Subject: Robot for laying cell strings on glass

Dear design office,

We supply handling units to builders of solar module lines. They need a six-axis robot arm with a vacuum gripper. It takes soldered strings from the stringer, turns them and lays them on the glass. We expect to sell 1,500 a year.

The arm carries 12 kg at the tool flange, gripper included, at a reach of 1,750 mm from the vertical axis to the wrist centre. It swings ±170° at up to 180°/s, and half a turn at full reach takes no more than 1.5 s. It returns to a taught point within 0.1 mm. The flange follows ISO 9409-1-50-4-M6, as some customers fit their own tools.

A string has twelve half cells at 82 mm pitch, and the pick-up bay is 1,150 mm long. A power cut must not drop the string, nor must one broken cell.

The robot is bolted between two frame members whose faces stand 460 mm apart. Each has three M16 holes at 80 mm pitch. Complete with mount and gripper it may weigh 230 kg, which is what our hoists allow.

Drives and safety circuits sit in our 400 V cabinet. We want one electrical connector at the back of the base, and one 6 mm air line at 6 bar. After a night without power the arm must still know its position.

The halls have glass dust and flux residue, so we ask for IP54. If control is lost at full speed and load, the swing, shoulder and elbow must be stopped mechanically. A failed cable must be changeable on site without opening a gearbox.

Please send us your proposal.

Kind regards,
Purchasing, handling units

**Design reasoning**

## What the brief asks of each joint

Reach sets the links. With the shoulder 160 mm ahead of the vertical axis, an upper arm of 681, and a forearm of 900 that runs 130 above the elbow axis, the wrist centre reaches 160 + 681 + √(900² + 130²) = 1,750 mm. An upper arm of 680 would stop 0.7 mm short.

The worst holding case is the arm stretched level, with the load's centre 100 mm beyond the flange. I estimate the upper arm at 32 kg, elbow 15, forearm 11 and wrist 3.

- J2: 9.81 × (32×0.3 + 15×0.75 + 11×1.3 + 3×1.6 + 12×1.8) = 604 N m.
- J3: 9.81 × (15×0.06 + 11×0.62 + 3×0.92 + 12×1.12) = 235 N m.
- J4 and J5, tool level and square to the forearm: 12×9.81×0.208, plus the wrist, is about 26 N m.
- The base at 2 g: 1.44 kN m. Across the diagonal of the 300 mm bolt square that is 3.4 kN in one M16 screw.

## Where the drives and cables go

| Choice | Taken | Rejected, and why |
|---|---|---|
| Elbow drive | at the elbow | At the shoulder with a parallel link: saves 7.6 × 9.81 × 0.68 = 51 N m at J2, but the link's dead centres cut into J3's 240° |
| Upper arm | single-sided | Fork: must straddle the J2 drive, 300 mm from carrier face to motor cap |
| J1 | motor upright on the axis, cables rolling round the column | Hollow reducer with cables inside: motor moves aside and needs another gear stage |
| J4 | hollow reducer, motor beside it | Motor in line: blocks the way for the wrist's cables |
| J5 | motor 150 mm back, toothed belt | Motor on the joint axis: reaches 154 mm from the middle, against 86 over the cover |
| Balancer at J2 | none | 604 N m is within the drive's rating |

## Six drives against their loads

J1 to J3 have cycloidal reducers, whose own bearings carry the links. J4 to J6 have strain wave reducers. I count 80% and 70% efficiency, and take the lower of motor and reducer.

| Axis | Ratio | Rated / peak, N m | Need |
|---|---|---|---|
| J1 | 121 | 580 / 1,400 | acceleration |
| J2 | 141 | 670 / 1,960 | 604 |
| J3 | 126 | 245 / 612 | 235 |
| J4 | 50 × 66/46 | 63 / 190 | 26 |
| J5 | 80 | 34 / 74 | 26 |
| J6 | 50 | 16 / 34 | half turn of 1 kg m² in about 0.6 s |

At full reach J1 turns an estimated 110 kg m², rotor included. Peak torque brings that to 180°/s in 3.14 × 110 / 1,400 = 0.25 s, so half a turn takes 1.25 s. The motor then runs at 30 × 121 = 3,630 rpm, above the 2,860 rpm at which 6 N m makes 1.8 kW. That suits short swings only; whether yours are, your cycle time must show.

J4's crossed roller bearing carries the whole forearm: 19.6 × (11×0.45 + 3×0.74 + 12×0.93) = 360 N m at 2 g, against 580 allowed. Its spur pair has 0.12 mm of play at 33 mm radius. Divided by 50, that is 0.04 mm at the end of a 500 mm half bar.

## Stopping a runaway arm

J1's end stop must take about 545 J. Rubber thick enough for that doesn't fit inside the skirt, so a 15 mm S355 blade under the turret meets a tooth cast on the base. The drive's peak gives 1,400 / 0.15 = 9.3 kN, and 9,300 × 43 / (15×30²/6) = 178 MPa at the blade's root, which is elastic. In a crash it bends and is replaced from below. If the drive keeps pushing, it bends 545 / (32 − 9.3) = 24 mm and the turret reaches 180°, the end of its cable loops.

J2's forward stop works the same way, with a 26 mm pin pressed into the turret. Backwards, the arm lands on a 50 × 50 polyurethane spring. With the drive on, the pin bends 415 / (35 − 17.5) = 24 mm where 12 are planned, and the spring gets 510 + 1,960 × 0.025 / 0.16 = 816 J, against 550. J3 meets two polyurethane bushes on the upper arm.

## Getting cables past six joints

Two 24 mm bundles roll round the column, one each way, bending on about 80 mm radius. A sheet guide and an acetal shelf keep them off the stop, and a nylon strip covers the guide's edge. The skirt is two half shells that come off sideways, so a loop can be changed with the turret in place.

The trunk then loops past J2, runs inside the upper arm and loops past J3 to a split fan-out box. Five cables of 3 to 5 mm go through J4 in a 24 mm bore. J6's leads coil under the right wrist cover to take J5's turn. The tool's hose and lead hang in a loop long enough for a full turn of J6 either way.

Encoder batteries sit in a box on the turret. Its walls are a length of square tube, which holds the gland, and its flat lid has a gasket; a folded cover would leave the corners open to dust. Each of the two cells has its own diode, so one can be changed while the other keeps the count.

## Holding a string of wafers

A 1,000 mm slotted profile carries twelve holders at 82 mm, with two 20 mm cups each. At 30 kPa a cup pulls 314 mm² × 0.03 = 9.4 N, ample for a half cell: even 82 × 200 × 0.2 mm of silicon weighs under 0.1 N. The suction valve is open without power, so a power cut keeps the grip while there is air. Each cup has a 0.5 mm restrictor. A missing cell leaks about 4 l/min from an ejector of 60.

## Materials and processes at 1,500 a year

| Pieces | Material | Process |
|---|---|---|
| Base, turret, upper arm | ductile iron | sand cast, milled |
| Elbow housing, forearm tube, wrist fork, tilting body | aluminium A356 | sand cast, milled |
| Wrist covers | aluminium A380 | die cast |
| J4 adapter, wrist nose, tool post, saddle | aluminium 6061-T6 | turned or milled |
| Cable sleeve, trunnion, tool flange | steel C45 | turned |
| J4 gears | 16MnCr5 | turned, hobbed, hardened |
| Stop blade; stop pin | S355 | laser cut and rolled; turned |
| Skirts, loop guide and flanges, battery lid, clamps, socket bracket | DC01 | laser cut, rolled or bent |
| Seam strip, motor, connector and battery plates, zero marks | S235 | laser cut, formed where needed |
| Stand | S235 | sawn, laser cut, welded, faced |
| Battery wall | S235 | square tube, sawn, tapped for the gland, welded to its plate |
| Bar | 6063-T6 | bought profile, sawn |
| Cup holders, end plates, rating plate | 5052-H32 | laser cut, holders bent |
| Loop shelf | acetal | moulded |
| Gaskets | NBR | die cut |
| Backup board | FR4 | routed |

Iron sits where stiffness counts and the lever is short. The castings from the elbow outward are aluminium, because they load J2 and J3. Sand casting suits the cored housings at this volume and asks for 1.5° of draft. The covers are 3,000 alike, enough for a die.

Motors, reducers, bearing, belt, connectors, ejector, cups and the stand's shims are bought.

## Building and servicing it

1. Fit the J1 and J2 drives, stops and loop guide to the turret; screw it to the base from below.
2. Lay the loops, close the skirt and bolt the base to the stand.
3. Add the upper arm, the elbow with its drives, then adapter, sleeve and forearm tube.
4. Build the wrist on a bench and screw it on.
5. Thread the cables singly and close bushes, boxes and covers.
6. Fit the gripper.

Four M10 threads in the turret take eye bolts.

## Every target, with its verdict

| Target | Verdict |
|---|---|
| 12 kg, gripper included | not shown: J3 has only 4% in hand on estimated masses, which must be worked out from the model before release, and 12 kg on top of the gripper would exceed its rating |
| Reach 1,750 mm | met: 1,750, with the upper arm at 681 mm |
| ±170°, 180°/s, half turn in 1.5 s | range met, stops at ±171°; 1.25 s calculated, motor torque at speed to be tested |
| 0.1 mm repeatability | to be tested |
| ISO flange | met: four M6 threads on 50 mm, recess 31.5, outside 63 and the 6 mm pin hole; the pin is pressed into our tool post and slides in the flange, as a pin left in the flange would need a hole in every customer's tool |
| String and 1,150 mm bay | met: 1,017 mm over the end screws |
| Power cut, broken cell | grip holds while air is supplied; to be tested. Missed if the cut stops the compressor too: for that the air line needs a receiver with a non-return valve and a hand vent. The grip then lasts only as long as its air, so its size is to be worked out from the time it takes to get the string off |
| Frame, 460 mm and M16 | met: the stand is 438 + 2 × 10 = 458 mm long, which leaves 2 mm of play where 460 would leave none; slotted steel shims of 0.5 and 1 mm, in the box but not in the model yet, fill it at the bolts |
| 230 kg | 200 kg estimated; to be weighed |
| One connector, one air line | met: one 16 B inlet, one union for 6 mm tube |
| 400 V cabinet | open: the J4 to J6 motors take 230 V, so we ask if it can hold drives for them |
| Position kept | not shown: the two AA cells' capacity must be worked out against the six encoders' draw |
| IP54 | missed in part: skirt and the upper arm's cable way are only covered; the rest, battery box included, to be tested. The connector's open back in the base needs a housing with slit bushes; its room in the base and each cable's way into it are to be worked out. Whether skirt and cable way can then stay as they are, since nothing live lies bare in them, is for you to say |
| Mechanical stops | J1 and J2 sized by hand, to be tested; missed at J2 and without reserve at J1 while the drive pushes, so blade, pin and spring must be stronger; missed at J3, whose bushes, with 8 mm of polyurethane, aren't proven at full speed. Some 22 kg m² beyond J3 bring ½ × 22 × 3.14² = 108 J, so steel pins must replace them, sized for that plus rotor, drive and the forearm's fall. To bend as J2's does they need deeper seats and the elbow's stop faces further off the upper arm, with the room for their overrun to be checked |
| Cable change | J1's loops: met; threading past J4 to be tried; missed at J6, whose leads are fixed to the motor, which draws the wave generator out of its reducer: it needs plug-in leads |
| 1,500 a year | processes chosen for it |

My own choices leave weak spots, which stay open. J1's blade and J2's pin are spent after a full crash, as J3's new pins will be. With the drive off, J2's overrun ends only about a degree before the arm would touch the turret forwards, and half a degree backwards; the stronger stops must leave more. The outside cable loops stand well off the arm and need room in the cell, which we ask you to confirm.

The model that follows doesn't have J3's pins, the stronger stops of J1 and J2, J6's plug-in leads, the air receiver and the housing behind the connector yet. These five, and the masses still to be worked out, hold up its release.

design.py (build123d, millimetres) builds the pieces and their assembly, and ends with product, the parts list, where each made piece names the folder of its shop programs. Its other words: bodies: what moves as one, the first standing still; joins: how the copies of a body hold; joints: a tree, each at 0 in the pose drawn; couples: gears, screws, belts and cables; cables: drawn only; order: each copy with the way it comes from, and how far; show: about six seconds of the product at work; stands: false if it is held, hung or bolted down; mounted: what a wall, door or bench holds; yearly: how many are made in a year; spec: the ratings, loads, sizes and flows of such a product; drives: what moves each axis; tools: tool points with their payload. Part 1 of 5:

FILE: design.py
import math
from functools import cache
from typing import NamedTuple

from build123d import *

# Six-axis layup arm, 12 kg at 1,750 reach, with its vacuum bar. Each link has its own frame: x forward, y left, z up.

# ---------------------------------------------------------------- axes
SHOULDER_X, SHOULDER_Z = 160, 435  # J2 from J1 and over the mounting face
UPPER_ARM = 681  # J2 to J3
ELBOW_RISE = 130  # J3 to the J4 line
FOREARM = 900  # along J4 to the wrist centre
WRIST = 108  # wrist centre to the flange face
POSE = {"J1": -28.5, "J2": 34, "J3": 33, "J4": 0, "J5": 23, "J6": -28.5}
RANGE = {"J1": (-170, 170), "J2": (-90, 150), "J3": (-160, 80), "J4": (-180, 180), "J5": (-130, 130), "J6": (-360, 360)}  # the controller's; stops stand 1 to 4 degrees past both ends of J1, J2 and J3
PAYLOAD = 12

# ---------------------------------------------------------------- shop standards
DRAFT = 1.5
LEAD = 0.5  # lead-in chamfer of bores and spigots
PLAY = 0.04  # a spigot is this much under its bore
PRESS = 0.02
SLOT_RUN, VENT_STEP = 2, 1  # a dowel that only clocks its piece stands in a slot so much longer than wide, over a vent so much under its size
PITCH = {3: 0.5, 4: 0.7, 5: 0.8, 6: 1, 8: 1.25, 10: 1.5, 16: 2}
TAP_DRILL = {3: 2.5, 4: 3.3, 5: 4.2, 6: 5, 8: 6.8, 10: 8.5, 16: 14}
CLEARANCE = {3: 3.4, 4: 4.5, 5: 5.5, 6: 6.6, 8: 9, 10: 11, 16: 18}
COUNTERBORE = {3: 6.5, 4: 8, 5: 10, 6: 11, 8: 14, 10: 18, 16: 32}
FLATS = {3: 5.5, 4: 7, 5: 8}
HEAD = {3: (5.5, 2.5), 4: (7, 3), 5: (8.5, 4), 6: (10, 5), 8: (13, 6), 10: (16, 8), 16: (24, 14)}  # ISO 4762: head, key
BUTTON = {3: (5.7, 1.65, 2), 4: (7.6, 2.2, 2.5), 5: (9.5, 2.75, 3), 6: (10.5, 3.3, 4), 8: (14, 4.4, 5)}  # ISO 7380: head, height, key
CORD, GROOVE = 1.5, (2.1, 1.2)  # O-rings, and their grooves' width and depth
LIP_GRIP = 0.35  # an oil seal's lip is this much tighter than its shaft, a side
BUSH_GRIP = 0.6  # and a slit bush this much fuller than its bore, which shuts it on its cables
GASKET_T, GASKET_FITTED = 1, 0.85  # flat gaskets, free and squeezed
UP = (Align.CENTER, Align.CENTER, Align.MIN)


def facing(way, x=0, y=0, z=0):
    """The plane through a point that looks along an axis of the link."""
    normal = {"+x": (1, 0, 0), "-x": (-1, 0, 0), "+y": (0, 1, 0), "-y": (0, -1, 0), "+z": (0, 0, 1), "-z": (0, 0, -1)}[way]
    return Plane((x, y, z), x_dir=(0, 1, 0) if "x" in way else (1, 0, 0), z_dir=normal)


def flipped(plane):
    return Plane(plane.origin, x_dir=plane.x_dir, z_dir=-plane.z_dir)


def polar(radius, angle):
    return radius * math.cos(math.radians(angle)), radius * math.sin(math.radians(angle))


def ring(diameter, count, start=0):
    return tuple(polar(diameter / 2, start + 360 * k / count) for k in range(count))


def clusters(diameter, each, step):
    """Three groups of screws, one over each pillar of a reducer's carrier."""
    return tuple(polar(diameter / 2, 60 + 120 * k + step * (i - (each - 1) / 2)) for k in range(3) for i in range(each))


def grid(xs, ys):
    return tuple((x, y) for x in xs for y in ys)


class Screws(NamedTuple):
    """A pattern of screws. Its face is the joint face, and looks toward the heads."""
    face: Plane
    spots: tuple
    size: int
    length: float
    grip: float

    @property
    def thread(self):
        return math.ceil(self.length - self.grip + 1.5 * PITCH[self.size])

    @property
    def drilled(self):
        return math.ceil(self.thread + 2.5 * PITCH[self.size])

    def seen_from(self, plane):
        return self._replace(face=Plane(plane.location.inverse() * self.face.location))

    def placed(self, plane):
        return self._replace(face=Plane(plane.location * self.face.location))

    def feet(self):
        return [self.face.location * Pos(x, y) for x, y in self.spots]

    def seats(self):
        return [foot * Pos(0, 0, self.grip) for foot in self.feet()]


class Dowel(NamedTuple):
    """A pin that stands half in each of two pieces: pressed in under its face, sliding above."""
    face: Plane
    spots: tuple
    size: int
    length: int

    seen_from, placed, feet = Screws.seen_from, Screws.placed, Screws.feet

    @property
    def depth(self):
        return self.length / 2 + 1

    @property
    def vent(self):
        return self.size - VENT_STEP

    def seats(self):
        return [foot * Pos(0, 0, -self.length / 2) for foot in self.feet()]


# ---------------------------------------------------------------- servomotors: flange face on z = 0, shaft along +z
class Motor(NamedTuple):
    name: str
    frame: float
    length: float
    flange: float
    cap: float  # length of the encoder cap
    cap_size: float
    pilot: float
    pilot_height: float
    circle: float
    screw: tuple  # size, length
    shaft: float
    shaft_length: float
    key: float
    sockets: tuple  # across, along; where there is only one, it is the hood of two flying leads
    grams: int

    def screws(self, face):
        return Screws(flipped(face), ring(self.circle, 4, 45), *self.screw, self.flange)

    @property
    def seal(self):
        return self.pilot + 2

    @property
    def lip(self):
        """Shaft, outside and width of the oil seal in the pilot."""
        return self.shaft, self.shaft + 12, self.pilot_height + 1

    @property
    def plugged(self):
        return len(self.sockets) > 1

    @property
    def race(self):
        """Width and section of a rotor bearing."""
        return round(self.frame / 9)

    @property
    def bearings(self):
        return -2 - self.race, round(-0.78 * (self.length - self.cap))

    def outlets(self):
        """The faces of the sockets' bosses, which stand on the +x side."""
        return [Plane(((self.cap_size if -z > self.length - self.cap else self.frame) / 2 + SOCKET_BOSS, y, z), x_dir=(0, 0, 1), z_dir=(1, 0, 0)) for y, z in self.sockets]


BIG_MOTOR = Motor("AC servomotor 110 frame, 1.8 kW, 6 N m, 400 V, shaft oil seal, 24 V brake, 23 bit absolute encoder, PTC thermal protector", 110, 208, 12, 32, 84, 95, 5, 130, (8, 25), 19, 40, 6, ((15, -152), (-8, -192)), 7200)
ELBOW_MOTOR = Motor("AC servomotor 80 frame, 1 kW, 3.2 N m, 400 V, shaft oil seal, 24 V brake, 23 bit absolute encoder, PTC thermal protector", 80, 170, 9, 30, 76, 70, 3, 90, (5, 20), 16, 35, 5, ((-13, -112), (6, -155)), 3800)
ROLL_MOTOR = Motor("AC servomotor 60 frame, 400 W, 1.27 N m, 230 V, shaft oil seal, 24 V brake, 23 bit absolute encoder, PTC thermal protector", 60, 140, 7, 26, 58, 50, 3, 70, (4, 14), 14, 30, 5, ((6, -100), (6, -127)), 1800)
WRIST_MOTOR = Motor("AC servomotor 60 frame, 200 W, 0.64 N m, 230 V, shaft oil seal, 24 V brake, 23 bit absolute encoder, PTC thermal protector, screened power and encoder leads to the rear", 60, 97, 7, 14, 58, 50, 3, 70, (4, 14), 11, 25, 4, ((0, -20),), 1200)
SOCKET_D, SOCKET_L = 17, 9  # M17 x 1 sockets of J1 to J4
SOCKET_BOSS, PLUG_RISE, PLUG_REACH = 3, 21, 42
POWER_LEAD, ENCODER_LEAD, EARTH_WIRE = 5, 4, 3  # ETFE cores in a copper braid: 4 x 0.75 and 2 x 0.25 mm2, and three pairs of 0.14; the earth wire has 2.5 mm2
LEAD_HOOD, LEAD_SIDE = (12, 14, 5.5), 2.7  # the leads leave it rearward and lie flat on the motor, so far to each side of its middle
LEADS = ((1, POWER_LEAD), (-1, ENCODER_LEAD))  # side and diameter


# ---------------------------------------------------------------- reducers: seat on z = 0, output face toward +z
class Cycloid(NamedTuple):
    name: str
    ratio: int
    outer: float
    flange: float
    body: float
    depth: float  # of the body under the seat
    rise: float  # of the output face over the seat
    output: float
    case: tuple  # bolt circle, size, length
    carrier: tuple  # spots, size, length, grip
    dowel: tuple  # radius, size, length
    pinion: float
    motor: Motor
    gap: float  # from the seat back to the motor's flange
    bolt: tuple  # size, length, grip of the screw that holds the input gear
    grams: int

    def case_screws(self, seat):
        return Screws(seat, ring(self.case[0], 16, 11.25), *self.case[1:], self.flange)

    def carrier_screws(self, seat):
        return Screws(seat.offset(self.rise), *self.carrier)

    def carrier_dowel(self, seat):
        return Dowel(seat.offset(self.rise), ((self.dowel[0], 0),), *self.dowel[1:])

    def gear_screw(self, seat):
        return Screws(seat.offset(self.motor.shaft_length - self.gap), ((0, 0),), *self.bolt)

    def level(self, share):
        """The height at that share of the way from the back to the output face."""
        return round(share * (self.depth + self.rise)) - self.depth

    @property
    def ball(self):
        return round(self.output / 16)

    @property
    def nose(self):
        return self.rise - REGISTER - 1

    @property
    def lip(self):
        """Shaft, outside and width of the oil seal between carrier and case."""
        return self.output, self.output + 2 * round(0.8 * self.ball), round(0.7 * self.ball)

    @property
    def ball_rows(self):
        return self.ball - self.depth, self.nose - self.lip[2] - 1 - self.ball / 2

    @property
    def throw(self):
        return round(self.output / 110, 1)

    @property
    def pocket(self):
        return round(0.6 * self.output)

    @property
    def cranks(self):
        return ring(self.output / 2, 3)

    @property
    def seals(self):
        """Bores of the O-rings on the seat and on the output face; both lie inside their screws."""
        return self.body + 2, self.pocket + 4


J1_GEAR = Cycloid("cycloidal reducer, two-stage, size 80, 121 to 1, 784 N m, with output oil seal", 121, 222, 25, 186, 22, 53, 160, (204, 8, 40), (clusters(130, 4, 22), 10, 35, 20), (65, 8, 20), 20, BIG_MOTOR, 123, (6, 55, 44), 13100)
J2_GEAR = Cycloid("cycloidal reducer, two-stage, compact size 80, 141 to 1, 784 N m, with output oil seal", 141, 189, 20, 158, 32, 34, 130, (174, 8, 35), (clusters(108, 5, 18), 8, 30, 18), (54, 8, 20), 18, BIG_MOTOR, 58, (6, 55, 44), 9300)
J3_GEAR = Cycloid("cycloidal reducer, two-stage, compact size 25, 126 to 1, 245 N m, with output oil seal", 126, 133, 16, 110, 30, 30, 96, (123, 5, 25), (clusters(76, 4, 22), 6, 30, 18), (38, 6, 16), 14, ELBOW_MOTOR, 50, (5, 45, 37), 3800)
REGISTER, RELIEF = 4, 3  # a carrier enters its link by this much; a pocket for grease lies over its middle
BORE_SPARE = 2  # a reducer's bore is this much deeper than its body
DISC_ZONE, SPUR_ZONE, RING_PINS, MAIN_BALLS = (0.24, 0.58), (0.63, 0.73), 40, 24
RUN = 0.05  # running clearance, a side


class StrainWave(NamedTuple):
    name: str
    ratio: int
    outer: float
    flange: float
    body: float
    depth: float
    rise: float
    output: float
    spline: float  # diameter of the flexible spline
    hub: float  # of the input
    roller: float  # of the output's crossed roller bearing
    grams: int

    @property
    def nose(self):
        return self.rise - NOSE_BACK

    @property
    def lip(self):
        """Shaft, outside and width of the oil seal on the output."""
        return self.output, self.output + 5, 3

    @property
    def row(self):
        return self.nose - self.lip[2] - 0.5 - 0.75 * self.roller

    @property
    def floor(self):
        """Where the output ends and its cup begins."""
        return self.row - 0.75 * self.roller - 0.5


J4_GEAR = StrainWave("hollow-shaft strain wave reducer 32-50, sealed, 76 N m, crossed roller bearing for 580 N m of tilt, bore 36", 50, 142, 11, 115, 32.5, 25, 97, 81, 54, 6, 4500)
J5_GEAR = StrainWave("strain wave reducer, flat unit 20 with keyed input shaft, sealed and greased for life, 80 to 1, 34 N m", 80, 88, 6, 70, 3, 17, 56, 51, 16, 3, 620)
J6_GEAR = StrainWave("strain wave reducer, unit 17 with keyed bore and output oil seal, greased for life, 50 to 1, 16 N m", 50, 78, 8, 60, 17, 24, 52, 43, 20, 3, 680)
NOSE_BACK = 3  # the output stands this far out of the housing
CUP_WALL, BACK_WALL, ROLLERS = 0.6, 2, 36
J4_BORE, J4_INPUT_OUT, J4_OUTPUT_SEAL, J5_SHAFT = 36, 7, 54, 23

# ---------------------------------------------------------------- stand
BEAM, BEAM_WALL, BEAM_CORNER, BEAM_LENGTH = 80, 4, 8, 438  # with its flanges the stand is 2 shorter than the frame's gap, which is shimmed
SEAT_PLATE, SEAT_T, SEAT_WINDOW = 380, 24, 200
END_FLANGE_T, FRAME_BOLTS = 10, grid((-80, 0, 80), (0,))  # M16, into the long members of the cell's frame
STAND = BEAM + SEAT_T

# ---------------------------------------------------------------- base
FOOT, FOOT_T, FOOT_CORNER, FOOT_PITCH = 356, 18, 16, 300
WASHER_D, WASHER_BORE, WASHER_T, SPOT_FACE = 30, 17, 3, 2
BASE_BOLTS = Screws(Plane.XY, grid((-FOOT_PITCH / 2, FOOT_PITCH / 2), (-FOOT_PITCH / 2, FOOT_PITCH / 2)), 16, 40, FOOT_T - SPOT_FACE + WASHER_T)
BASE_DOWELS = Dowel(facing("+z", 100), grid((0,), (-160, 160)), 8, 24)  # pressed in the stand; the foot takes one in a hole and one in a short slot
JACK_HOLES = Screws(Plane.XY.offset(FOOT_T), grid((-120, 120), (-162, 162)), 8, 0, 0)  # for the screws that lift the base off its dowels
J1_SEAT = facing("-z", z=175)
COLUMN_D, COLUMN_ROOM, COLUMN_TOP = 186, 156, J1_SEAT.origin.Z - J1_GEAR.rise + REGISTER
DECK_Z = COLUMN_TOP - REGISTER - J1_GEAR.carrier[3]
BOX_FRONT, BOX_BACK, BOX_WIDTH, BOX_TOP, BOX_WALL, BOX_DRAFT = -124, -296, 176, 135, 7, 4
BOX_UNDER, BOX_END = 4, 14  # the wall that takes the plate's screws
BOX_WINDOW = (116, 70)
PANEL_SEAT = facing("-x", BOX_BACK, 0, 74)
PANEL = PANEL_SEAT.offset(GASKET_FITTED)
PANEL_SIZE, PANEL_T, PANEL_CORNER, WINDOW_CORNER = (150, 100), 4, 6, 10
PANEL_SCREWS = Screws(PANEL_SEAT, grid((-67, 0, 67), (-43, 43)), 4, 12, PANEL_T + GASKET_FITTED)
INLET_AT = (0, 10)
INLET = Plane(PANEL.location * Pos(*INLET_AT, PANEL_T))  # bulkhead housing, size 16 B
INLET_FLANGE, INLET_BODY, INLET_CUT, INLET_HEIGHT, INLET_BACK = (113, 43), (93, 43), (86, 35), 29, 14
INLET_SCREWS = Screws(INLET, grid((-51.5, 51.5), (-16, 16)), 4, 8, 4)
AIR_INLET, AIR_THREAD = (-40, -25), 12
EARTH_SCREW = Screws(PANEL.offset(PANEL_T), ((35, -25),), 6, 16, 1.6)
EARTH_STUD = EARTH_SCREW.feet()[0] * Pos(0, 0, -PANEL_T) * Rot(0, 180, 0)  # its end inside, which takes the lug
EARTH_LUG, LOCK_T = (12, 0.8, 20, 4), 0.7  # ring, thickness, reach, barrel
BASE_BOND = Screws(Plane((-256, 48, 92), x_dir=(0, 0, -1), z_dir=(-1, 0, 0)), ((0, 0),), 6, 10, EARTH_LUG[1] + LOCK_T)  # the casting's own earth, on a boss in the box
BOND_SEAT, BOND_BOSS = 20, 16
BOX_SIDES = [Plane((-245, side * (BOX_WIDTH / 2 - (45 - FOOT_T) * math.tan(math.radians(BOX_DRAFT))), 45), x_dir=(1, 0, 0), z_dir=(0, *polar(1, 90 - side * (90 - BOX_DRAFT)))) for side in (1, -1)]
SIDE_SCREWS = [Screws(side, ((0, 0),), 5, 8, 0) for side in BOX_SIDES]  # earth terminals for the cell
PLATE_SIZE, PLATE_T, PLATE_X, PLATE_Z = (56, 46), 1, -245, 88  # rating plate
DRUM_D, SKIRT_T, SKIRT_Z, SKIRT_SEAM = 330, 1.5, (21, 205), 0.5  # the skirt is two half shells, which come off sideways
SKIRT_R = DRUM_D / 2 - SKIRT_T
SKIRT_NOTCH = (33.5, 30.4, 138)  # half angle at the foot and at the top, height
SKIRT_STOCK, LUG_SIZE, LUG_ARC = 5, (24, 40, 22), 11  # the lug under the seam; it and the two ribs are cut back by the stock to seat the skirt
SKIRT_RIB, SKIRT_RIB_ANGLE, SKIRT_RIB_ARC, EDGE_Z = (20, 17, 110), 141, 3.5, (31, 75, 118)  # they take the screws of its rear edges
RIB_TIE, TIE_R = (11, 30, 100), 154.5  # joins each rib to the box
STRIP_T, STRIP_ANGLE, STRIP_Z = 3, 7, (44, 174)
SEAM_ANGLE, SEAM_Z = 3.5, (100, 166)


def radial(angle, radius, z):
    return Plane((*polar(radius, angle), z), x_dir=(0, 0, 1), z_dir=(*polar(1, angle), 0))


SKIRT_SCREWS = [Screws(radial(angle, SKIRT_R, z), ((0, 0),), 4, 8, SKIRT_T) for angle, z in ((SEAM_ANGLE, EDGE_Z[0]), *grid((SKIRT_RIB_ANGLE, -SKIRT_RIB_ANGLE), EDGE_Z))]
SEAM_SCREWS = [Screws(radial(SEAM_ANGLE, SKIRT_R, z), ((0, 0),), 4, 5, SKIRT_T) for z in SEAM_Z]
PLUG_THREAD, PLUG_PITCH, PLUG_L, PLUG_COLLAR, PLUG_RING = 10, 1, 8, 14, 1  # DIN 908 drain plugs on DIN 7603 copper rings
DRAIN_HOSE, DRAIN_DROP, DRAIN_REACH, DRAIN_WAY = 8, 18, 22, 16  # J1's old grease leaves by an elbow under the deck and a hose to the connector plate
HOSE_WAY = facing("-x", -COLUMN_D / 2, 0, DECK_Z - DRAIN_DROP)
DRAIN_OUTLET, UNION_THREAD, UNION_HEAD, UNION_L = (-12, -25), 14, 10, 18
STOP_AT, STOP_TOOTH_R, STOP_TOOTH_TOP = 171, (146, 160), 149  # J1's fixed stop: a tooth on the box, inside the skirt
ROOF_RIB = (18, 22)  # under the tooth, from wall to wall
LOOP_R, LOOP_ROOM, DISC_CLIP_R = 127, 13.5, 128  # the harness loops, their room to each side, and where they are held under the disc
KERB, KERB_ARC = (9, 24), 127  # with the column it makes the trough of their lower runs
PIER, PIER_SIZE, PIER_LEDGE = facing("+z", -LOOP_R, 0, 168), (16, 34), (30, 44)  # carries the shelf
SHELF_SIZE, SHELF_WALL, SHELF_ARC, SHELF_WELL = (20, 8), 3, 40, (13, 11)  # the upper runs glide on it where they pass the stop
SHELF_SCREWS = Screws(PIER, grid((0,), (-7, 7)), 4, 10, SHELF_WALL)

# ---------------------------------------------------------------- turret
DISC_Z = (207, 221)
BOSS_D = 224  # holds the J1 reducer
J1_FACE = J1_SEAT.offset(-J1_GEAR.gap)
J1_MOTOR = Plane(J1_FACE.origin, x_dir=(-1, 0, 0), z_dir=J1_FACE.z_dir)
TOWER_D, TOWER_ROOM, TOWER_DECK, MOTOR_ROOM, MOTOR_PAD, PAD_RISE = 180, 150, 22, 160, 150, 4
WING_SLOPE = ((-95, 285), (84, 494))  # top edge of the wall round the J1 motor
RIGHT_WING_TOP, RING_BACK = 342, 59
SWING_LINE, SWING_SIDE = ((-100, 299), (100, 340)), -28  # the right wing lies under the upper arm's flank at the end of the rear buffer's stroke
J2_SEAT = facing("-y", SHOULDER_X, -24, SHOULDER_Z)
J2_FACE = J2_SEAT.offset(-J2_GEAR.gap)
J2_MOTOR = Plane(J2_FACE.origin, x_dir=(0, 0, -1), z_dir=J2_FACE.z_dir)
RING_D, RING_FACE, RING_LIP, LIP_WIDTH = 204, 24, 31, 13
LEG_FRONT, LEG_BEND = ((156, 212), (148, 284), (226, 376)), 95  # front edge of the leg under the shoulder
LEG_Y, LEG_WEB, LEG_RIM, FLARE, FOOT_BLEND = (-21, 28), (-12, 18), 15, 55, 8
RIB_X, RIB_WIDTH, RIB_HEIGHT, RIB_END = (-52, 52), 26, 11, 151
EYE_HOLES, EYE_SEAT = Screws(Plane.XY.offset(DISC_Z[1] + RIB_HEIGHT - 5), grid(RIB_X, (-134, 134)), 10, 0, 0), 25  # for four DIN 580 eye bolts, which come out after lifting
NOSE_LUG = (196, 32, 226)  # reach, width, top
TAIL_LUG, LUG_LENGTH = (-188, 60, 226), 88
LEG_TOE = ((140, 215), (178, 215), (178, 225), (162, 238), (140, 238))
LEG_SLOT, LEG_SLOT_SIZE = facing("+x", 130, 3, 281), (18, 70)  # its floor
WALL_POCKET, RING_NOTCH = (44, 30), (8, 5)
CHEEK_HOLES = Screws(facing("+y", SHOULDER_X + 78, RING_FACE, SHOULDER_Z), grid((0,), (-13, 13)), 4, 4, 0)  # for the gauge that J2 is zeroed with
# J1's moving stop is a blade of mild plate under the turret's nose. The drive's peak, 9 kN, leaves it elastic. At full speed, load and reach (545 J with the rotor) it yields
# at 32 kN, bends over by 18 and stops the turret at 178 degrees; it is then changed from below
BLADE_R, BLADE_T, BLADE_Z, BLADE_WIDTH, BLADE_BLEND, BLADE_ARC = 150, 15, (139, 187), (14, 30), 4, 22.5  # heights and widths of its tip and its root
DISC_UNDER = facing("-z", z=DISC_Z[0])
BLADE_SCREWS = Screws(DISC_UNDER, tuple(polar(BLADE_R, angle) for angle in (-19, -13, 13, 19)), 8, 30, DISC_Z[0] - BLADE_Z[1])
STOP_PIN = Dowel(DISC_UNDER, tuple(polar(BLADE_R, angle) for angle in (-4.5, 4.5)), 10, 20)
# Two bundles roll round the column, one each way: on the left the trunk to the arm, on the right the cables of J1, J2 and the battery
TRUNK_D, CLIP_ARM, CLIP_T, CLIP_WIDTH = 24, 8, 2, 14
LOOP_FIXED, LOOP_MOVING, LOOP_BEND = 133, 132, 42  # the angles of their clips on the foot and under the disc, and of their bends with J1 at zero: they roll to 180 degrees each way
GUIDE_R, GUIDE_T, GUIDE_Z, GUIDE_ARC = LOOP_R + LOOP_ROOM, 1.5, (140, DISC_Z[0]), 127  # with the boss it makes the trough of their upper runs, and keeps them from the stop
EDGING_WALL, EDGING_GRIP, EDGING_NOSE, EDGING_LEAD, EDGING_NOTCH = 0.8, 5, 1.2, 0.3, 5  # the loops roll over a strip on its free edges; the outer leg is cut away so many degrees to each side of the blade's middle
GUIDE_FLANGE, GUIDE_FLANGE_ARC, GUIDE_HOLES = (15, 3), (26, GUIDE_ARC), (36, 123)
GUIDE_SCREWS = Screws(DISC_UNDER, tuple(polar(GUIDE_R + GUIDE_T + 9, side * angle) for side in (1, -1) for angle in GUIDE_HOLES), 4, 8, GUIDE_FLANGE[1])
LOOP_SCREWS = [Screws(Plane(Rot(0, 0, side * LOOP_FIXED - 90) * Pos(0, LOOP_R + TRUNK_D / 2 + CLIP_ARM, FOOT_T)), ((0, 0),), 5, 8, CLIP_T) for side in (1, -1)]
DISC_SCREWS = [LOOP_SCREWS[0]._replace(face=Plane(Rot(0, 0, side * LOOP_MOVING - 90) * Pos(0, DISC_CLIP_R + TRUNK_D / 2 + CLIP_ARM, DISC_Z[0]) * Rot(0, 180, 0))) for side in (1, -1)]
SLOT_R, SLOT_WIDTH, SLOT_ANGLES = 134, 36, (142, 162)  # they rise through the disc here
TAIL_SCREW = LOOP_SCREWS[0]._replace(face=Plane((-180, 0, TAIL_LUG[2]), x_dir=(0, 1, 0), z_dir=(0, 0, 1)))
TURRET_SPLIT = facing("+z", -123, 0, TAIL_LUG[2])
SPLIT_SIZE = (44, 44, 34)
TURRET_SPLIT_SCREWS = Screws(TURRET_SPLIT, ((17, -17), (-17, 17)), 4, 45, SPLIT_SIZE[2])
BUFFER_D, BUFFER_H, BUFFER_CORE, BUFFER_SINK = 32, 20, 16, 6  # J3's stop bushes, each clamped on its steel core, which stands in a reamed seat
# J2's forward stop is a solid pin in a deep seat, with a cushion on its end. The drive's peak, 17.5 kN, leaves it elastic. At full speed, load and reach (415 J with the rotor)
# it yields at 35 kN, bends over by 12 and stops the arm at 161 degrees; it is then drawn by its thread and changed
J2_STOP, J2_STOP_BOSS = facing("-y", 129, -48, 284), 50
J2_PIN_D, J2_PIN_SEAT, J2_PIN_CONE, J2_PIN_L, J2_PIN_WASHER = (26, 22), 38, (4, 13), 37, (8.4, 24, 2)
J2_BUFFER_SCREW = Screws(J2_STOP.offset(J2_PIN_L), ((0, 0),), 8, 16, J2_PIN_WASHER[2])
# The upper arm lies back on a polyurethane spring, which takes 510 J, the arm's fall included, in 25 of stroke
REAR_BUFFER, REAR_BUFFER_SIZE, REAR_BOSS, REAR_BULGE = Screws(facing("+z", 0, -105, 301), ((0, 0),), 10, 15, 0), (50, 50), (56, 32), 76
BATTERY = facing("+y", -8, 95, 364)
BATTERY_SIZE, BATTERY_CORNER, BATTERY_T, LID_T, LID_POST = 100, 8, 4, 3, 45  # the walls are square tube 100 x 100 x 4, as high as the lid's posts
BATTERY_SCREWS = Screws(BATTERY, grid((8,), (-4, 40)), 6, 12, BATTERY_T)
BOARD_SIZE, BOARD_T, BOARD_LIFT, BOARD_AT = (72, 64), 1.6, 10, (4, 0)
BOARD_HOLES, BOARD_HOLE, BOARD_CORNER, BOARD_SOCKET = grid((-32, 32), (-28, 28)), 3.2, 2, (-10, -24)
CELL_ROWS, CELL_PEGS, PEG_D = (16.5, -2), ((23.25, -6), (-23.25, 6)), 2.65  # AA holders
BOARD_SPOTS = tuple((x + BOARD_AT[0], y + BOARD_AT[1]) for x, y in BOARD_HOLES)
BOARD_SCREWS = Screws(BATTERY.offset(BATTERY_T + BOARD_LIFT), BOARD_SPOTS, 3, 6, BOARD_T)
LID_SCREWS = Screws(BATTERY.offset(BATTERY_T + LID_POST), grid((-36, 36), (-40, 40)), 4, 10, LID_T + GASKET_FITTED)
BATTERY_PLATE, BATTERY_ROOM = BATTERY_SIZE + 10, BATTERY_SIZE - 2 * BATTERY_T  # the plate leaves a ledge for the weld
GLAND, GLAND_D, GLAND_PITCH = Plane((-BATTERY_SIZE / 2, -24, 24), x_dir=(0, 1, 0), z_dir=(-1, 0, 0)), 12, 1.5  # in the wall, so that the lid lifts off without it
NIPPLE_THREAD, NIPPLE_WALLS, STUD = 6, (12, 23), 6
J1_NIPPLE, J2_NIPPLE = facing("+y", 0, TOWER_ROOM / 2 + 8, 252), facing("+y", SHOULDER_X, RING_LIP, SHOULDER_Z + 67)

# ---------------------------------------------------------------- upper arm
ARM_J2 = facing("-y", y=J2_SEAT.origin.Y)
ARM_J3 = facing("-y", y=J2_SEAT.origin.Y - J2_GEAR.rise + J3_GEAR.rise, z=UPPER_ARM)
ARM_INNER, ARM_PARTING, ARM_OUTER = -62, -88, (-142, -120)  # y; the outer face slopes from J2 to J3
ARM_HUB = ARM_J2.origin.Y - J2_GEAR.rise + REGISTER
ARM_FOOT, ARM_WAIST, ARM_HEAD, ARM_KNEE, ARM_WALL, ARM_EDGE = 90, 71, 68, 230, 7, 11
HUB_D = (156, 116)
RECESS_D, RECESS_FLOOR = (148, 108), -82
NOTCH_WIDTH, NOTCH_Z = 46, (98, 521)
ROOM_Z = (96, 612)  # the cored room for the harness
WINDOW_D, WINDOW_Z = 38, (224, 517)
PAD_SIZE, PAD_PITCH, CLAMP_Z, SPARE_Z = (56, 24), 36, (113, 506), (152, 464)
CLAMP_T, CLAMP_WIDTH, CLAMP_FLAT, CLAMP_TONGUE, CLAMP_ANGLE, CLAMP_CLIP = 3, 60, (-14, 30), 48, 30, 34
HOSE_CLIP, AIR_HOSE = 12, 6
J3_BUFFERS = [facing("+y", side * 46, ARM_INNER + 3, UPPER_ARM - 92) for side in (1, -1)]
J3_BUFFER_SCREWS, BUFFER_BOSS = [Screws(seat.offset(-BUFFER_SINK), ((0, 0),), 10, 40, BUFFER_H + BUFFER_SINK) for seat in J3_BUFFERS], (50, 20)  # the boss inside: width, depth
ARM_BOND = BASE_BOND._replace(face=Plane((0, RECESS_FLOOR - 2, 82), x_dir=(0, 0, 1), z_dir=(0, -1, 0)))  # the arm's earth, under the lower clamp
INNER_PADS = ((-44, 508, 18, 40), (0, 122, 40, 22))  # x, z, width, height


def arm_outer(z):
    return ARM_OUTER[0] + (ARM_OUTER[1] - ARM_OUTER[0]) * z / UPPER_ARM


def arm_pad(z):
    return Plane((0, round(arm_outer(z)) - 3, z), x_dir=(0, 0, 1 if z > UPPER_ARM / 2 else -1), z_dir=(0, -1, 0))


CLAMP_SCREWS = [Screws(arm_pad(z), grid((0,), (-PAD_PITCH / 2, PAD_PITCH / 2)), 6, 12, CLAMP_T) for z in CLAMP_Z + SPARE_Z]
TONGUE = Plane(Pos(CLAMP_FLAT[1], 0, 2 * CLAMP_T) * Rot(0, -CLAMP_ANGLE, 0) * Pos(0, 0, -2 * CLAMP_T) * Rot(180, 0, 0))  # its side toward the arm
CLIP_SEAT = Plane(TONGUE.location * Pos(CLAMP_CLIP, TRUNK_D / 2 + CLIP_ARM))
CLIP_SCREW = Screws(flipped(CLIP_SEAT), ((0, 0),), 5, 12, CLAMP_T)  # through the clip, into a lock nut

# ---------------------------------------------------------------- elbow housing
J3_SEAT = facing("-y", y=ARM_J3.origin.Y)
J3_FACE = J3_SEAT.offset(-J3_GEAR.gap)
J3_MOTOR = Plane(J3_FACE.origin, x_dir=(1, 0, 0), z_dir=J3_FACE.z_dir)
KNUCKLE_D, KNUCKLE_FACE = 142, 16
J4_SEAT = facing("+x", 166, 0, ELBOW_RISE)
BARREL_D = J4_GEAR.outer
BARREL_BACK, GEAR_FLOOR = 104, 117
MODULE, PINION_TEETH, WHEEL_TEETH, BACKLASH, TOOTH_WIDTH = 1, 46, 66, 0.06, 10
CENTRES, PINION_ANGLE = MODULE * (PINION_TEETH + WHEEL_TEETH) / 2, 20
J4_FACE = facing("+x", 102, polar(CENTRES, PINION_ANGLE)[0], ELBOW_RISE + polar(CENTRES, PINION_ANGLE)[1])
J4_MOTOR = Plane(J4_FACE.origin, x_dir=(0, 0, -1), z_dir=J4_FACE.z_dir)
BULGE, BULGE_FRONT, PINION_ROOM = 70, 147, 32
NECK_TOP = 102
NECK = ((40, -40), (94, 30), (156, 64), (156, NECK_TOP), (28, NECK_TOP), (-20, 55))
NECK_Y = (-25, 13)
STOP_ANGLES, STOP_INSIDE = (28.5, 71.5), 93  # the ends of the right haunch, which meet the upper arm's buffers
HAUNCH_Y, HAUNCH_FRONT, HAUNCH_BLEND = (-55, 40), 130, 25  # they lead the neck's load into the barrel's wall
SEAL_D, SEAL_W, SEAL_BOSS, SLEEVE_D, SLEEVE_BORE = 40, 7, 46, 28, 24
SLEEVE_BUSH = (43, 12, 4)  # shuts the way through J4 round its cables: flange, its length, and the length in the seal's bore
SEAL_DEPTH = SLEEVE_BUSH[2] + 1 + SEAL_W
J4_CABLES = tuple(zip((POWER_LEAD, ENCODER_LEAD, EARTH_WIRE, ENCODER_LEAD, POWER_LEAD), (polar(6.5, angle) for angle in (108, 36, 180, -36, -108))))  # J5's, the earth and J6's, and where they lie
ELBOW_SPLIT = Plane((66, -5, NECK_TOP + 3), x_dir=(1, 0, 0), z_dir=(0, 0, 1))
ELBOW_SPLIT_SCREWS = TURRET_SPLIT_SCREWS._replace(face=ELBOW_SPLIT)
VALVE = facing("+z", 140, 0, ELBOW_RISE + BARREL_D / 2 + 4)
VALVE_SIZE, VALVE_PAD = (30, 48, 30), (40, 52)
VALVE_SCREWS = Screws(VALVE, grid((0,), (-17, 17)), 4, 35, VALVE_SIZE[2] - 2)
MARKS = [facing(way, 156, side * (BARREL_D / 2 + 4), ELBOW_RISE) for way, side in (("+y", 1), ("-y", -1))]
MARK_SIZE, MARK_T, MARK_TONGUE = (16, 24), 4, (28, 8)
MARK_SCREWS = [Screws(mark, grid((0,), (-6, 6)), 4, 12, MARK_T) for mark in MARKS]
BRACKET = facing("+y", 128, 91, 140)
BRACKET_T, BRACKET_FLAT, BRACKET_LEG, BRACKET_SPAN = 3, (-16, 12), 38, (-16, 52)
BRACKET_SCREWS = Screws(BRACKET, grid((3,), (-9, 9)), 4, 8, BRACKET_T)
USER = Plane((BRACKET_FLAT[0] + BRACKET_T, 36, 22), x_dir=(0, 1, 0), z_dir=(1, 0, 0))  # M23 tool socket on the bracket's leg
USER_D, USER_THREAD, USER_FLANGE, USER_L, USER_PLUG = 20, 23, 28, 20, (27, 66)
USER_SCREWS = Screws(USER, grid((-11, 11), (-11, 11)), 3, 6, 2.5)
J3_NIPPLE, J4_NIPPLE = facing("+y", 0, J3_FACE.origin.Y - 2, -49), facing("+y", 130, BRACKET.origin.Y, 168)
J4_DRAIN = Screws(facing("-y", 126, 2 - BARREL_D / 2, ELBOW_RISE), ((0, 0),), PLUG_THREAD, 0, 0)  # lets the old grease out
J4_INPUT = Plane(J4_SEAT.location * Rot(0, 0, PINION_ANGLE))  # a tooth of the wheel points at a gap of the pinion
J4_ROTOR = Plane(J4_FACE.location * Rot(0, 0, PINION_ANGLE + 180 / PINION_TEETH))
WHEEL_FACE = J4_INPUT.offset(-J4_GEAR.depth - J4_INPUT_OUT)
WHEEL_RECESS, WHEEL_BORE, WHEEL_WELL, PINION_HUB, PINION_START, SET_SCREW = 2.5, 32, 54, (28, 10), 7, (4, 5)
WHEEL_SCREWS = Screws(flipped(WHEEL_FACE), ring(45, 6), 4, 8, 3.5)
J4_SCREWS = Screws(J4_SEAT, ring(132, 12, 15), 5, 20, J4_GEAR.flange)

# ---------------------------------------------------------------- forearm; x is measured from J3
J4_OUTPUT = facing("+x", J4_SEAT.origin.X + J4_GEAR.rise)
ADAPTER_T, ADAPTER_SKIRT, ADAPTER_CONE, ADAPTER_SPIGOT = 12, 8, 10, (90, 3)
ADAPTER_SCREWS = Screws(J4_OUTPUT, ring(72, 12, 15), 5, 16, 9)
SLEEVE_FACE = J4_OUTPUT.offset(ADAPTER_T + ADAPTER_SPIGOT[1])
SLEEVE_FLANGE, SLEEVE_LENGTH, SLEEVE_SEAL = (52, 3), 99, 32
SLEEVE_SCREWS = Screws(SLEEVE_FACE, ring(43, 3), 4, 10, SLEEVE_FLANGE[1])
TUBE_ROOT, TUBE_TIP = J4_OUTPUT.offset(ADAPTER_T), facing("+x", 656)
TUBE_LINE = ((228, 67), (290, 55), (365, 44), (618, 37), (646, 48))  # x, radius
TUBE_WALL, TUBE_SPIGOT, TUBE_ROOM, TUBE_WAY = 5, (70, 3), 37, 58
ROOT_SCREWS = Screws(TUBE_ROOT, ring(112, 8, 22.5), 6, 25, 15)
ROOT_DOWEL = Dowel(TUBE_ROOT, ((56, 0),), 6, 16)
POCKET_SIDES, TIP_LEAN = range(0, 360, 90), 8  # each pair of the fork's screws leans outward, so that a straight driver passes the tube's flare
TIP_SCREWS = [Screws(Plane(Rot(side, 0, 0) * Pos(TUBE_TIP.origin.X, 0, 38) * Rot(0, TIP_LEAN - 90, 0)), grid((0,), (-16, 16)), 5, 20, 11) for side in POCKET_SIDES]
TIP_DOWEL = Dowel(flipped(TUBE_TIP), ((42, 0),), 4, 12)
ROOT_POCKET, TIP_POCKET, POCKET_R, DRIVER_D = (17, 110), (14, 34), 3, 12  # width, length
HOSE_BOSSES, HOSE_BOSS_D, HOSE_BOSS_TOP = (400, 548), 16, 50
HOSE_SCREWS = [Screws(facing("+z", x, 0, HOSE_BOSS_TOP), ((0, 0),), 5, 8, CLIP_T) for x in HOSE_BOSSES]

# ---------------------------------------------------------------- wrist fork and covers; x is measured from J3
FORK_HALF, FORK_R, FORK_BACK, FORK_TAIL, FORK_TAPER = 57, 50, 682, 42, 770
SLOT_HALF, SLOT_BACK, NECK_BORE = 43.5, 800, 62
NOSE_WAY, NOSE_WAY_X, NOSE_WAY_DRAFT = (60, 96, 10), 852, 20  # the cast ears fall back where the nose swings in between their edges: length, width, depth
BELT_CENTRES, BELT_PITCH, BELT_WIDTH, PULLEY_TEETH = 150, 3, 9, 30  # HTD 390-3M
J5_MOTOR = Plane((FOREARM - BELT_CENTRES, FORK_HALF, 0), x_dir=(-1, 0, 0), z_dir=(0, 1, 0))
J5_SEAT = facing("-y", FOREARM, FORK_HALF)
MOTOR_BAY, CABLE_BAY = (72, 65), (690, 30)  # the motor comes out sideways, with its leads
J5_SCREWS = Screws(flipped(J5_SEAT.offset(J5_GEAR.flange)), ring(80, 12, 15), 3, 12, J5_GEAR.flange)
MOTOR_PLATE, MOTOR_PLATE_T, SLOT_TRAVEL = (96, 62), 4, 3  # its slots tighten the belt
PLATE_SCREWS = Screws(J5_MOTOR, grid((-41, 41), (-20, 20)), 4, 12, MOTOR_PLATE_T)
J5_MOTOR_SCREWS = WRIST_MOTOR.screws(J5_MOTOR)._replace(length=12)
PULLEY_Y, PULLEY_OD, PULLEY_HUB, PULLEY_FLANGE, PULLEY_FACE = 61.5, 27.89, (25, 7.5), (32, 1.2), 10.3
GROOVE_DEPTH, GROOVE_WIDTH = 1.28, 2
BELT_BACK, BELT_LAND, BELT_TOOTH = 0.8, 0.38, ((0.35, 1.15), (0.65, 0.94), (0.88, 0.55), (1, 0))
GASKET_WIDTH = 4
COVER_HEIGHT, COVER_WALL, COVER_EDGE, COVER_RAMP, COVER_DRAFT, COVER_BOSS = 28, 2.5, 7, (34, 13), 3, 13
COVER_SPOTS = grid((692 - FOREARM,), (-26, 26)) + grid((768 - FOREARM, 846 - FOREARM), (-40, 40))
COVER_SCREWS = [Screws(facing(way, FOREARM, y), COVER_SPOTS, 4, 12, 4 + GASKET_FITTED) for way, y in (("+y", FORK_HALF), ("-y", -FORK_HALF))]
LEAD_SOCKETS = [facing("-y", 800, -FORK_HALF, z) for z in (28, -28)]  # the power of J5 and J6, under the right cover
ENCODER_SOCKETS = [facing("-y", 800, -FORK_HALF, z) for z in (11, -11)]
LEAD_SOCKET, LEAD_EAR, LEAD_PLUG = (24, 16, 10), 3, 9
LEAD_SOCKET_SCREWS = [Screws(socket, ((LEAD_SOCKET[0] / 2 + 5, 3),), 4, 8, LEAD_EAR) for socket in LEAD_SOCKETS + ENCODER_SOCKETS]
LEAD_CLIP_SCREW, COIL_R = Screws(facing("-y", 850, -FORK_HALF, -9), ((0, 0),), 5, 8, CLIP_T), 31  # J6's leads go on from this clip in a coil, which takes J5's turn
LEAD_PAIR = POWER_LEAD + ENCODER_LEAD
FORK_BOND = BASE_BOND._replace(face=Plane(facing("-y", 852, -FORK_HALF, 8).location * Rot(0, 0, 200)))  # the earth of forearm and wrist
FORK_HOSE_SCREW = HOSE_SCREWS[0]._replace(face=facing("+z", 788, 0, FORK_R))
BEARING_D, BEARING_OD, BEARING_B, BALL_D, BALL_COUNT = 50, 65, 7, 3.75, 28  # 6810

# ---------------------------------------------------------------- tilting body and flange
TILT_BACK, TILT_SIZE, TILT_CORNER, TILT_WALL, TILT_ROOM, ROOM_CORNER, CHEEK_D, CHEEK_Y = -61, 80, 12, 6, 68, 18, 68, 41.5
NOSE_D, NOSE_FLANGE, NOSE_CONE, NOSE_LENGTH = 88, 9, 12, 47
J5_OUTPUT = facing("-y", y=FORK_HALF - J5_GEAR.rise)
TILT_SCREWS = Screws(J5_OUTPUT, ring(46, 8, 22.5), 4, 10, 4)
TRUNNION = facing("-y", y=-CHEEK_Y)
BORING_WAY = 30  # in the driven cheek, so that both seats are bored in line
TRUNNION_SPIGOT, TRUNNION_BORE, TRUNNION_L, TRUNNION_SHOULDER = (28, 3), 22, 13.5, (54, 4.5)
TRUNNION_FLANGE = (59, 2.5)  # shuts the driver's holes in the cheek
TRUNNION_SCREWS = Screws(TRUNNION, ring(40, 4, 45), 4, 20, TRUNNION_L)
LEAD_BUSH_L, LEAD_CHANNEL = 7, (20, 2.5, 4.5, 8)  # the bush grips the leads in the trunnion; they slide into the milled channel with the motor: width, depth, corner, end
J6_MOTOR = facing("+x", 45)
J6_PLACE = Plane(J6_MOTOR.origin, x_dir=(0, -1, 0), z_dir=J6_MOTOR.z_dir)
J6_SEAT = facing("+x", 72)
J6_SCREWS = Screws(J6_SEAT, ring(70, 8, 22.5), 3, 14, J6_GEAR.flange)
WAVE_SCREW = Screws(J6_PLACE.offset(WRIST_MOTOR.shaft_length), ((0, 0),), WRIST_MOTOR.key, 12, 3)  # holds J6's wave generator on the shaft
NOSE_SCREWS = Screws(J6_MOTOR, ring(92, 4, 45), 4, 16, NOSE_FLANGE)
NOSE_DOWELS = Dowel(J6_MOTOR, ((24, 35.5), (-24, -35.5)), 3, 8)
J6_OUTPUT = J6_SEAT.offset(J6_GEAR.rise)
TOOL = facing("+x", WRIST)  # ISO 9409-1-50-4-M6
FLANGE_D, FLANGE_RECESS, FLANGE_REGISTER = 63, (31.5, 6), 2
FLANGE_SCREWS = Screws(J6_OUTPUT, ring(42, 8, 22.5), 4, 12, 7)

# ---------------------------------------------------------------- vacuum bar; z runs down from the flange face, y along the bar
POST_LENGTH, POST_WAIST, POST_FOOT, POST_COLLAR, POST_SPIGOT = 68, 36, 68, 12, (20, 3)
POST_SCREWS = Screws(Plane.XY, ring(50, 4, 45), 6, 20, POST_COLLAR)
POST_DOWEL = Dowel(flipped(Plane.XY), ((25, 0),), 6, 12)  # pressed in the post, so that the bare flange keeps an open hole
SADDLE, SADDLE_T = (68, 276), 10
SADDLE_SCREWS = Screws(Plane.XY.offset(POST_LENGTH), ring(50, 4), 5, 14, 4.5)
SADDLE_DOWEL = Dowel(flipped(SADDLE_SCREWS.face), (polar(29, 22.5),), 4, 12)
BAR_DOWELS = Dowel(Plane.XY.offset(POST_LENGTH + 13), grid((0,), (-64, 64)), 8, 26)  # pressed in the saddle; they pass the bar's slot into its core, one into a hole and one into a short slot
BAR, BAR_LENGTH, BAR_BORE, BAR_CORNER, BAR_CELL = 40, 1000, 6.8, 3, 5
SLOT_MOUTH, SLOT_LIP, SLOT_ROOM, SLOT_DEPTH = 8.2, 4.3, 20, 12.3
BAR_TOP, BAR_UNDER = facing("-z", z=POST_LENGTH + SADDLE_T), Plane.XY.offset(POST_LENGTH + SADDLE_T + BAR)
BAR_MIDDLE = BAR_UNDER.offset(-BAR / 2)
BAR_SCREWS = Screws(BAR_TOP, grid((0,), (-128, -104, 104, 128)), 5, 20, SADDLE_T)
CELLS, CELL_PITCH, CUP_SPAN = 12, 82, 110
CELL_Y = tuple(CELL_PITCH * (k - (CELLS - 1) / 2) for k in range(CELLS))
HOLDER, HOLDER_T = (130, 20), 4
TAB_WIDTH, TAB_RISE, TAB_SPAN = SLOT_MOUTH - 0.3, 16, 38  # two tabs in the bar's slot keep a holder square; it slides to the pitch of the cells
HOLDER_SCREWS = Screws(BAR_UNDER, grid((0,), CELL_Y), 5, 14, HOLDER_T)
STEM_THREAD, STEM_TOP, STEM_DROP, CUP_D, CUP_H = 8, 40, 46, 20, 12

STEMS = [BAR_UNDER.location * Pos(x, y, HOLDER_T) for y in CELL_Y for x in (-CUP_SPAN / 2, CUP_SPAN / 2)]
MANIFOLD, MANIFOLD_Y, OUTLETS = (24, 76, 20), (-369, -205, 205, 369), grid((-6, 6), (-28, -14, 20))
MANIFOLD_SCREWS = Screws(BAR_TOP, grid((0,), MANIFOLD_Y), 5, 30, MANIFOLD[2])
END_T, PORT, COIL = 4, 6, 14
END_SCREWS = [Screws(facing(way, 0, y, POST_LENGTH + SADDLE_T + BAR / 2), ((0, 0),), 8, 16, END_T) for way, y in (("+y", BAR_LENGTH / 2), ("-y", -BAR_LENGTH / 2))]
EJECTOR = facing("-z", 0, 64, POST_LENGTH)
EJECTOR_SIZE = (20, 56, 28)
EJECTOR_SOCKET, M12_SOCKET, M12_PLUG = Plane((-16, 7, EJECTOR_SIZE[2] + COIL), x_dir=(0, -1, 0), z_dir=(0, 0, 1)), (12, 8), (15, 14, 26)  # one plug for both valves and the switch
EJECTOR_SCREWS = Screws(EJECTOR, grid((0,), (-22, 22)), 4, 35, EJECTOR_SIZE[2])
HOSE_POST = 50  # a standoff holds the hose's loop clear of the cups' hoses
TOOL_HOSE_SCREW = HOSE_SCREWS[0]._replace(face=Plane((-22, 116, POST_LENGTH - HOSE_POST), x_dir=(0, -1, 0), z_dir=(0, 0, -1)))
HOSE_POST_THREAD = TOOL_HOSE_SCREW._replace(face=TOOL_HOSE_SCREW.face.offset(-HOSE_POST))
RESTRICTOR, CUP_RIBS = 0.5, 6  # an open cup leaks 2 l/min; the ribs bear the cell

# ---------------------------------------------------------------- the links in the pose
ON_STAND = Pos(0, 0, STAND) * Rot(0, 0, 180)
ON_TURRET = ON_STAND * Rot(0, 0, POSE["J1"])
ON_ARM = ON_TURRET * Pos(SHOULDER_X, 0, SHOULDER_Z) * Rot(0, POSE["J2"], 0)
ON_ELBOW = ON_ARM * Pos(0, 0, UPPER_ARM) * Rot(0, POSE["J3"], 0)
ON_FOREARM = ON_ELBOW * Pos(0, 0, ELBOW_RISE) * Rot(POSE["J4"], 0, 0)
ON_WRIST = ON_FOREARM * Pos(FOREARM, 0, 0) * Rot(0, POSE["J5"], 0)
ON_FLANGE = ON_WRIST * Rot(POSE["J6"], 0, 0)
TOOL_PLACE = Plane(TOOL.location * Rot(0, 0, 90))
ON_TOOL = ON_FLANGE * TOOL_PLACE.location


# ================================================================ features
def rod(plane, diameter, start, end, mode=Mode.ADD):
    """A cylinder on the plane's axis."""
    with Locations(plane.offset(min(start, end)).location):
        Cylinder(diameter / 2, abs(end - start), align=UP, mode=mode)


def turned(points, plane=Plane.XY, mode=Mode.ADD, arc=360):
    """A profile of (radius, height), revolved about the plane's axis."""
    with BuildSketch(Plane(plane.origin, x_dir=plane.x_dir, z_dir=-plane.y_dir)) as profile:
        Polygon(*points, align=None)
    revolve(profile.sketch, Axis(plane.origin, plane.z_dir), arc, mode=mode)


def bore(plane, diameter, depth):
    """A bore under the plane, with its lead-in."""
    turned([(0, 0), (diameter / 2 + LEAD, 0), (diameter / 2, -LEAD), (diameter / 2, -depth), (0, -depth)], plane, Mode.SUBTRACT)


def drill(places, diameter, start, end):
    with Locations(*[place * Pos(0, 0, min(start, end)) for place in places]):
        Cylinder(diameter / 2, abs(end - start), align=UP, mode=Mode.SUBTRACT)


def tap(screws, through=None):
    """The tapped holes under the joint face: blind, or through a wall of that thickness."""
    drill(screws.feet(), screws.size, 1, -(through or screws.thread))
    if not through:
        drill(screws.feet(), TAP_DRILL[screws.size], 0, -screws.drilled)


def clear(screws, sink=0):
    """The clearance holes over the joint face, with counterbores of that depth."""
    drill(screws.feet(), CLEARANCE[screws.size], -1, screws.grip + 1)
    if sink:
        drill(screws.seats(), COUNTERBORE[screws.size], 0, sink)


def pin(dowel, side, depth=None):
    """The dowel's reamed holes: side -1 is the press fit, side 1 the sliding fit."""
    drill(dowel.feet(), dowel.size + side * PRESS, -side, side * (depth or dowel.depth))


def dowel_slot(dowel):
    """The slot of the pattern's last dowel. It points at the spigot or dowel that centres the piece, so their distance is free."""
    x, y = dowel.spots[-1]
    with BuildSketch() as slot, Locations((x, y)):
        SlotCenterToCenter(SLOT_RUN, dowel.size + PRESS, rotation=math.degrees(math.atan2(y, x)))
    return slot.face()


def clock(dowel, wall):
    """The slot over the dowel's face, and its vent through a wall of that thickness."""
    slab(dowel_slot(dowel), dowel.face, -1, dowel.depth, Mode.SUBTRACT)
    drill(dowel.feet(), dowel.vent, 0, wall)


def groove(plane, bore):
    """The groove under the plane for an O-ring of that bore."""
    middle, (width, depth) = (bore + CORD) / 2, GROOVE
    turned([(middle - width / 2, 0), (middle + width / 2, 0), (middle + width / 2, -depth), (middle - width / 2, -depth)], plane, Mode.SUBTRACT)


def hexagon(plane, flats, start, end, mode=Mode.ADD):
    with BuildSketch() as shape:
        RegularPolygon(flats / 2, 6, major_radius=False)
    slab(shape.face(), plane, start, end, mode)


def upward(face):
    return face if face.normal_at().Z > 0 else -face


def outline(points, *radii):
    """A polygon with a radius at each corner, or one for all."""
    with BuildSketch() as shape:
        Polygon(*points, align=None)
        for point, radius in zip(points, radii * len(points) if len(radii) == 1 else radii):
            if radius:
                fillet(shape.vertices().sort_by_distance((*point, 0))[0], radius)
    return upward(shape.face())


def round_shape(diameter, x=0, y=0):
    with BuildSketch() as shape, Locations((x, y)):
        Circle(diameter / 2)
    return shape.face()


def oblong(width, height, radius, x=0, y=0):
    with BuildSketch() as shape, Locations((x, y)):
        RectangleRounded(width, height, radius)
    return shape.face()


def slab(shape, plane, start, end, mode=Mode.ADD):
    """The shape, laid on the plane and extruded square."""
    extrude(plane.offset(start) * shape, end - start, dir=plane.z_dir, mode=mode)


def drafted(shape, plane, height, edge=0, draft=DRAFT):
    """The shape, laid on the plane and drawn up with draft, or down if the height is negative; its far edge is rounded."""
    with BuildPart() as lump:
        extrude(shape, abs(height), taper=draft)
        if edge:
            fillet(lump.faces().sort_by(Axis.Z)[-1].edges(), edge)
    return plane * (lump.part if height > 0 else lump.part.mirror(Plane.XY))


def gable(plane, start, end, reach=400):
    """All between two heights over the plane, less draft to both sides of its x axis."""
    lean = min(reach * math.tan(math.radians(DRAFT)), (end - start) / 2 - 0.1)
    half = lean / math.tan(math.radians(DRAFT))
    with BuildPart() as roof:
        with BuildSketch(Plane.YZ):
            Polygon((0, start), (half, start + lean), (half, end - lean), (0, end), (-half, end - lean), (-half, start + lean), align=None)
        extrude(amount=reach, both=True)
    return plane * roof.part


def blended(builder, lump, radius):
    """Adds the lump, and rounds the corners where it meets what is there."""
    before = builder.part
    add(lump)
    seam = [edge for edge in builder.edges() if all(shell.distance_to(edge @ 0.4) < 0.001 for shell in (before.shell(), lump.shell()))]
    fillet(seam, radius)


def hoop(radius, thickness, heights, start, arc, mode=Mode.ADD):
    turned([(radius, heights[0]), (radius + thickness, heights[0]), (radius + thickness, heights[1]), (radius, heights[1])], Plane.XY.rotated((0, 0, start)), mode, arc)


def arc_slot(radius, width, start, end):
    with BuildSketch() as slot:
        SlotArc(CenterArc((0, 0), radius, start, end - start, mode=Mode.PRIVATE), width)
    return upward(slot.face())


def fanned(half, radii, turn=0):
    """A lump across the drum's wall with radial flanks. half: one side of its outline as (angle, height), and radii its corners."""
    def section(x):
        side = [(x * math.tan(math.radians(angle)), z) for angle, z in half]
        return Plane.YZ.offset(x) * outline(side + [(-y, z) for y, z in side[::-1]], *radii, *radii[::-1])

    with BuildPart() as lump:
        loft([section(x) for x in (TOWER_D / 2, DRUM_D * 0.6)], ruled=True)
    return Rot(0, 0, turn) * lump.part


SIDE = Plane.XZ  # side view of a link; it looks to the right


# ================================================================ base
def box_plan(back, front, inset=0):
    return oblong(front - back, BOX_WIDTH - 2 * inset, 10 - inset / 2, (front + back) / 2)


def blade_half(z):
    """Half the angle that J1's stop blade fills at that height."""
    (tip, root), (narrow, wide) = BLADE_Z, BLADE_WIDTH
    return math.degrees((narrow + (wide - narrow) * (z - tip) / (root - tip)) / 2 / BLADE_R)


def drafted_ring(inner, outer, foot, top, middle, arc, mode=Mode.ADD):
    lean = (top - foot) * math.tan(math.radians(DRAFT))
    turned([(inner, foot), (outer, foot), (outer - lean, top), (inner + lean, top)], Plane.XY.rotated((0, 0, middle - arc)), mode, 2 * arc)


def stop_tooth():
    """J1's fixed stop. Its flanks lie flat on the blade's."""
    foot, root = BOX_TOP - BOX_WALL + 1, BOX_TOP - 0.5
    wide, narrow = [180 - STOP_AT - blade_half(z) for z in (root, STOP_TOOTH_TOP)]
    with BuildPart() as tooth:
        drafted_ring(*STOP_TOOTH_R, foot, STOP_TOOTH_TOP + 1, 180, 3 * wide)
        add(fanned([(2 * wide, foot), (2 * wide, root), (wide, root), (narrow, STOP_TOOTH_TOP)], (0, 0, 3, 1), 180), mode=Mode.INTERSECT)
    return tooth.part


def kerb():
    inner, (width, height) = LOOP_R + LOOP_ROOM, KERB
    with BuildPart() as wall:
        drafted_ring(inner, inner + width, FOOT_T - 1, FOOT_T + height, 0, KERB_ARC)
        add(drafted(outline([(0, 0), *[polar(DRUM_D, KERB_ARC * k / 2) for k in range(-2, 3)]]), Plane.XY.offset(FOOT_T - 1), height + 2, draft=2 * DRAFT), mode=Mode.INTERSECT)
        fillet(wall.faces().sort_by(Axis.Z)[-1].edges(), 3)
    return wall.part


SKIRT_SEATS = ((0, LUG_SIZE, LUG_ARC), (SKIRT_RIB_ANGLE, SKIRT_RIB, SKIRT_RIB_ARC), (-SKIRT_RIB_ANGLE, SKIRT_RIB, SKIRT_RIB_ARC))
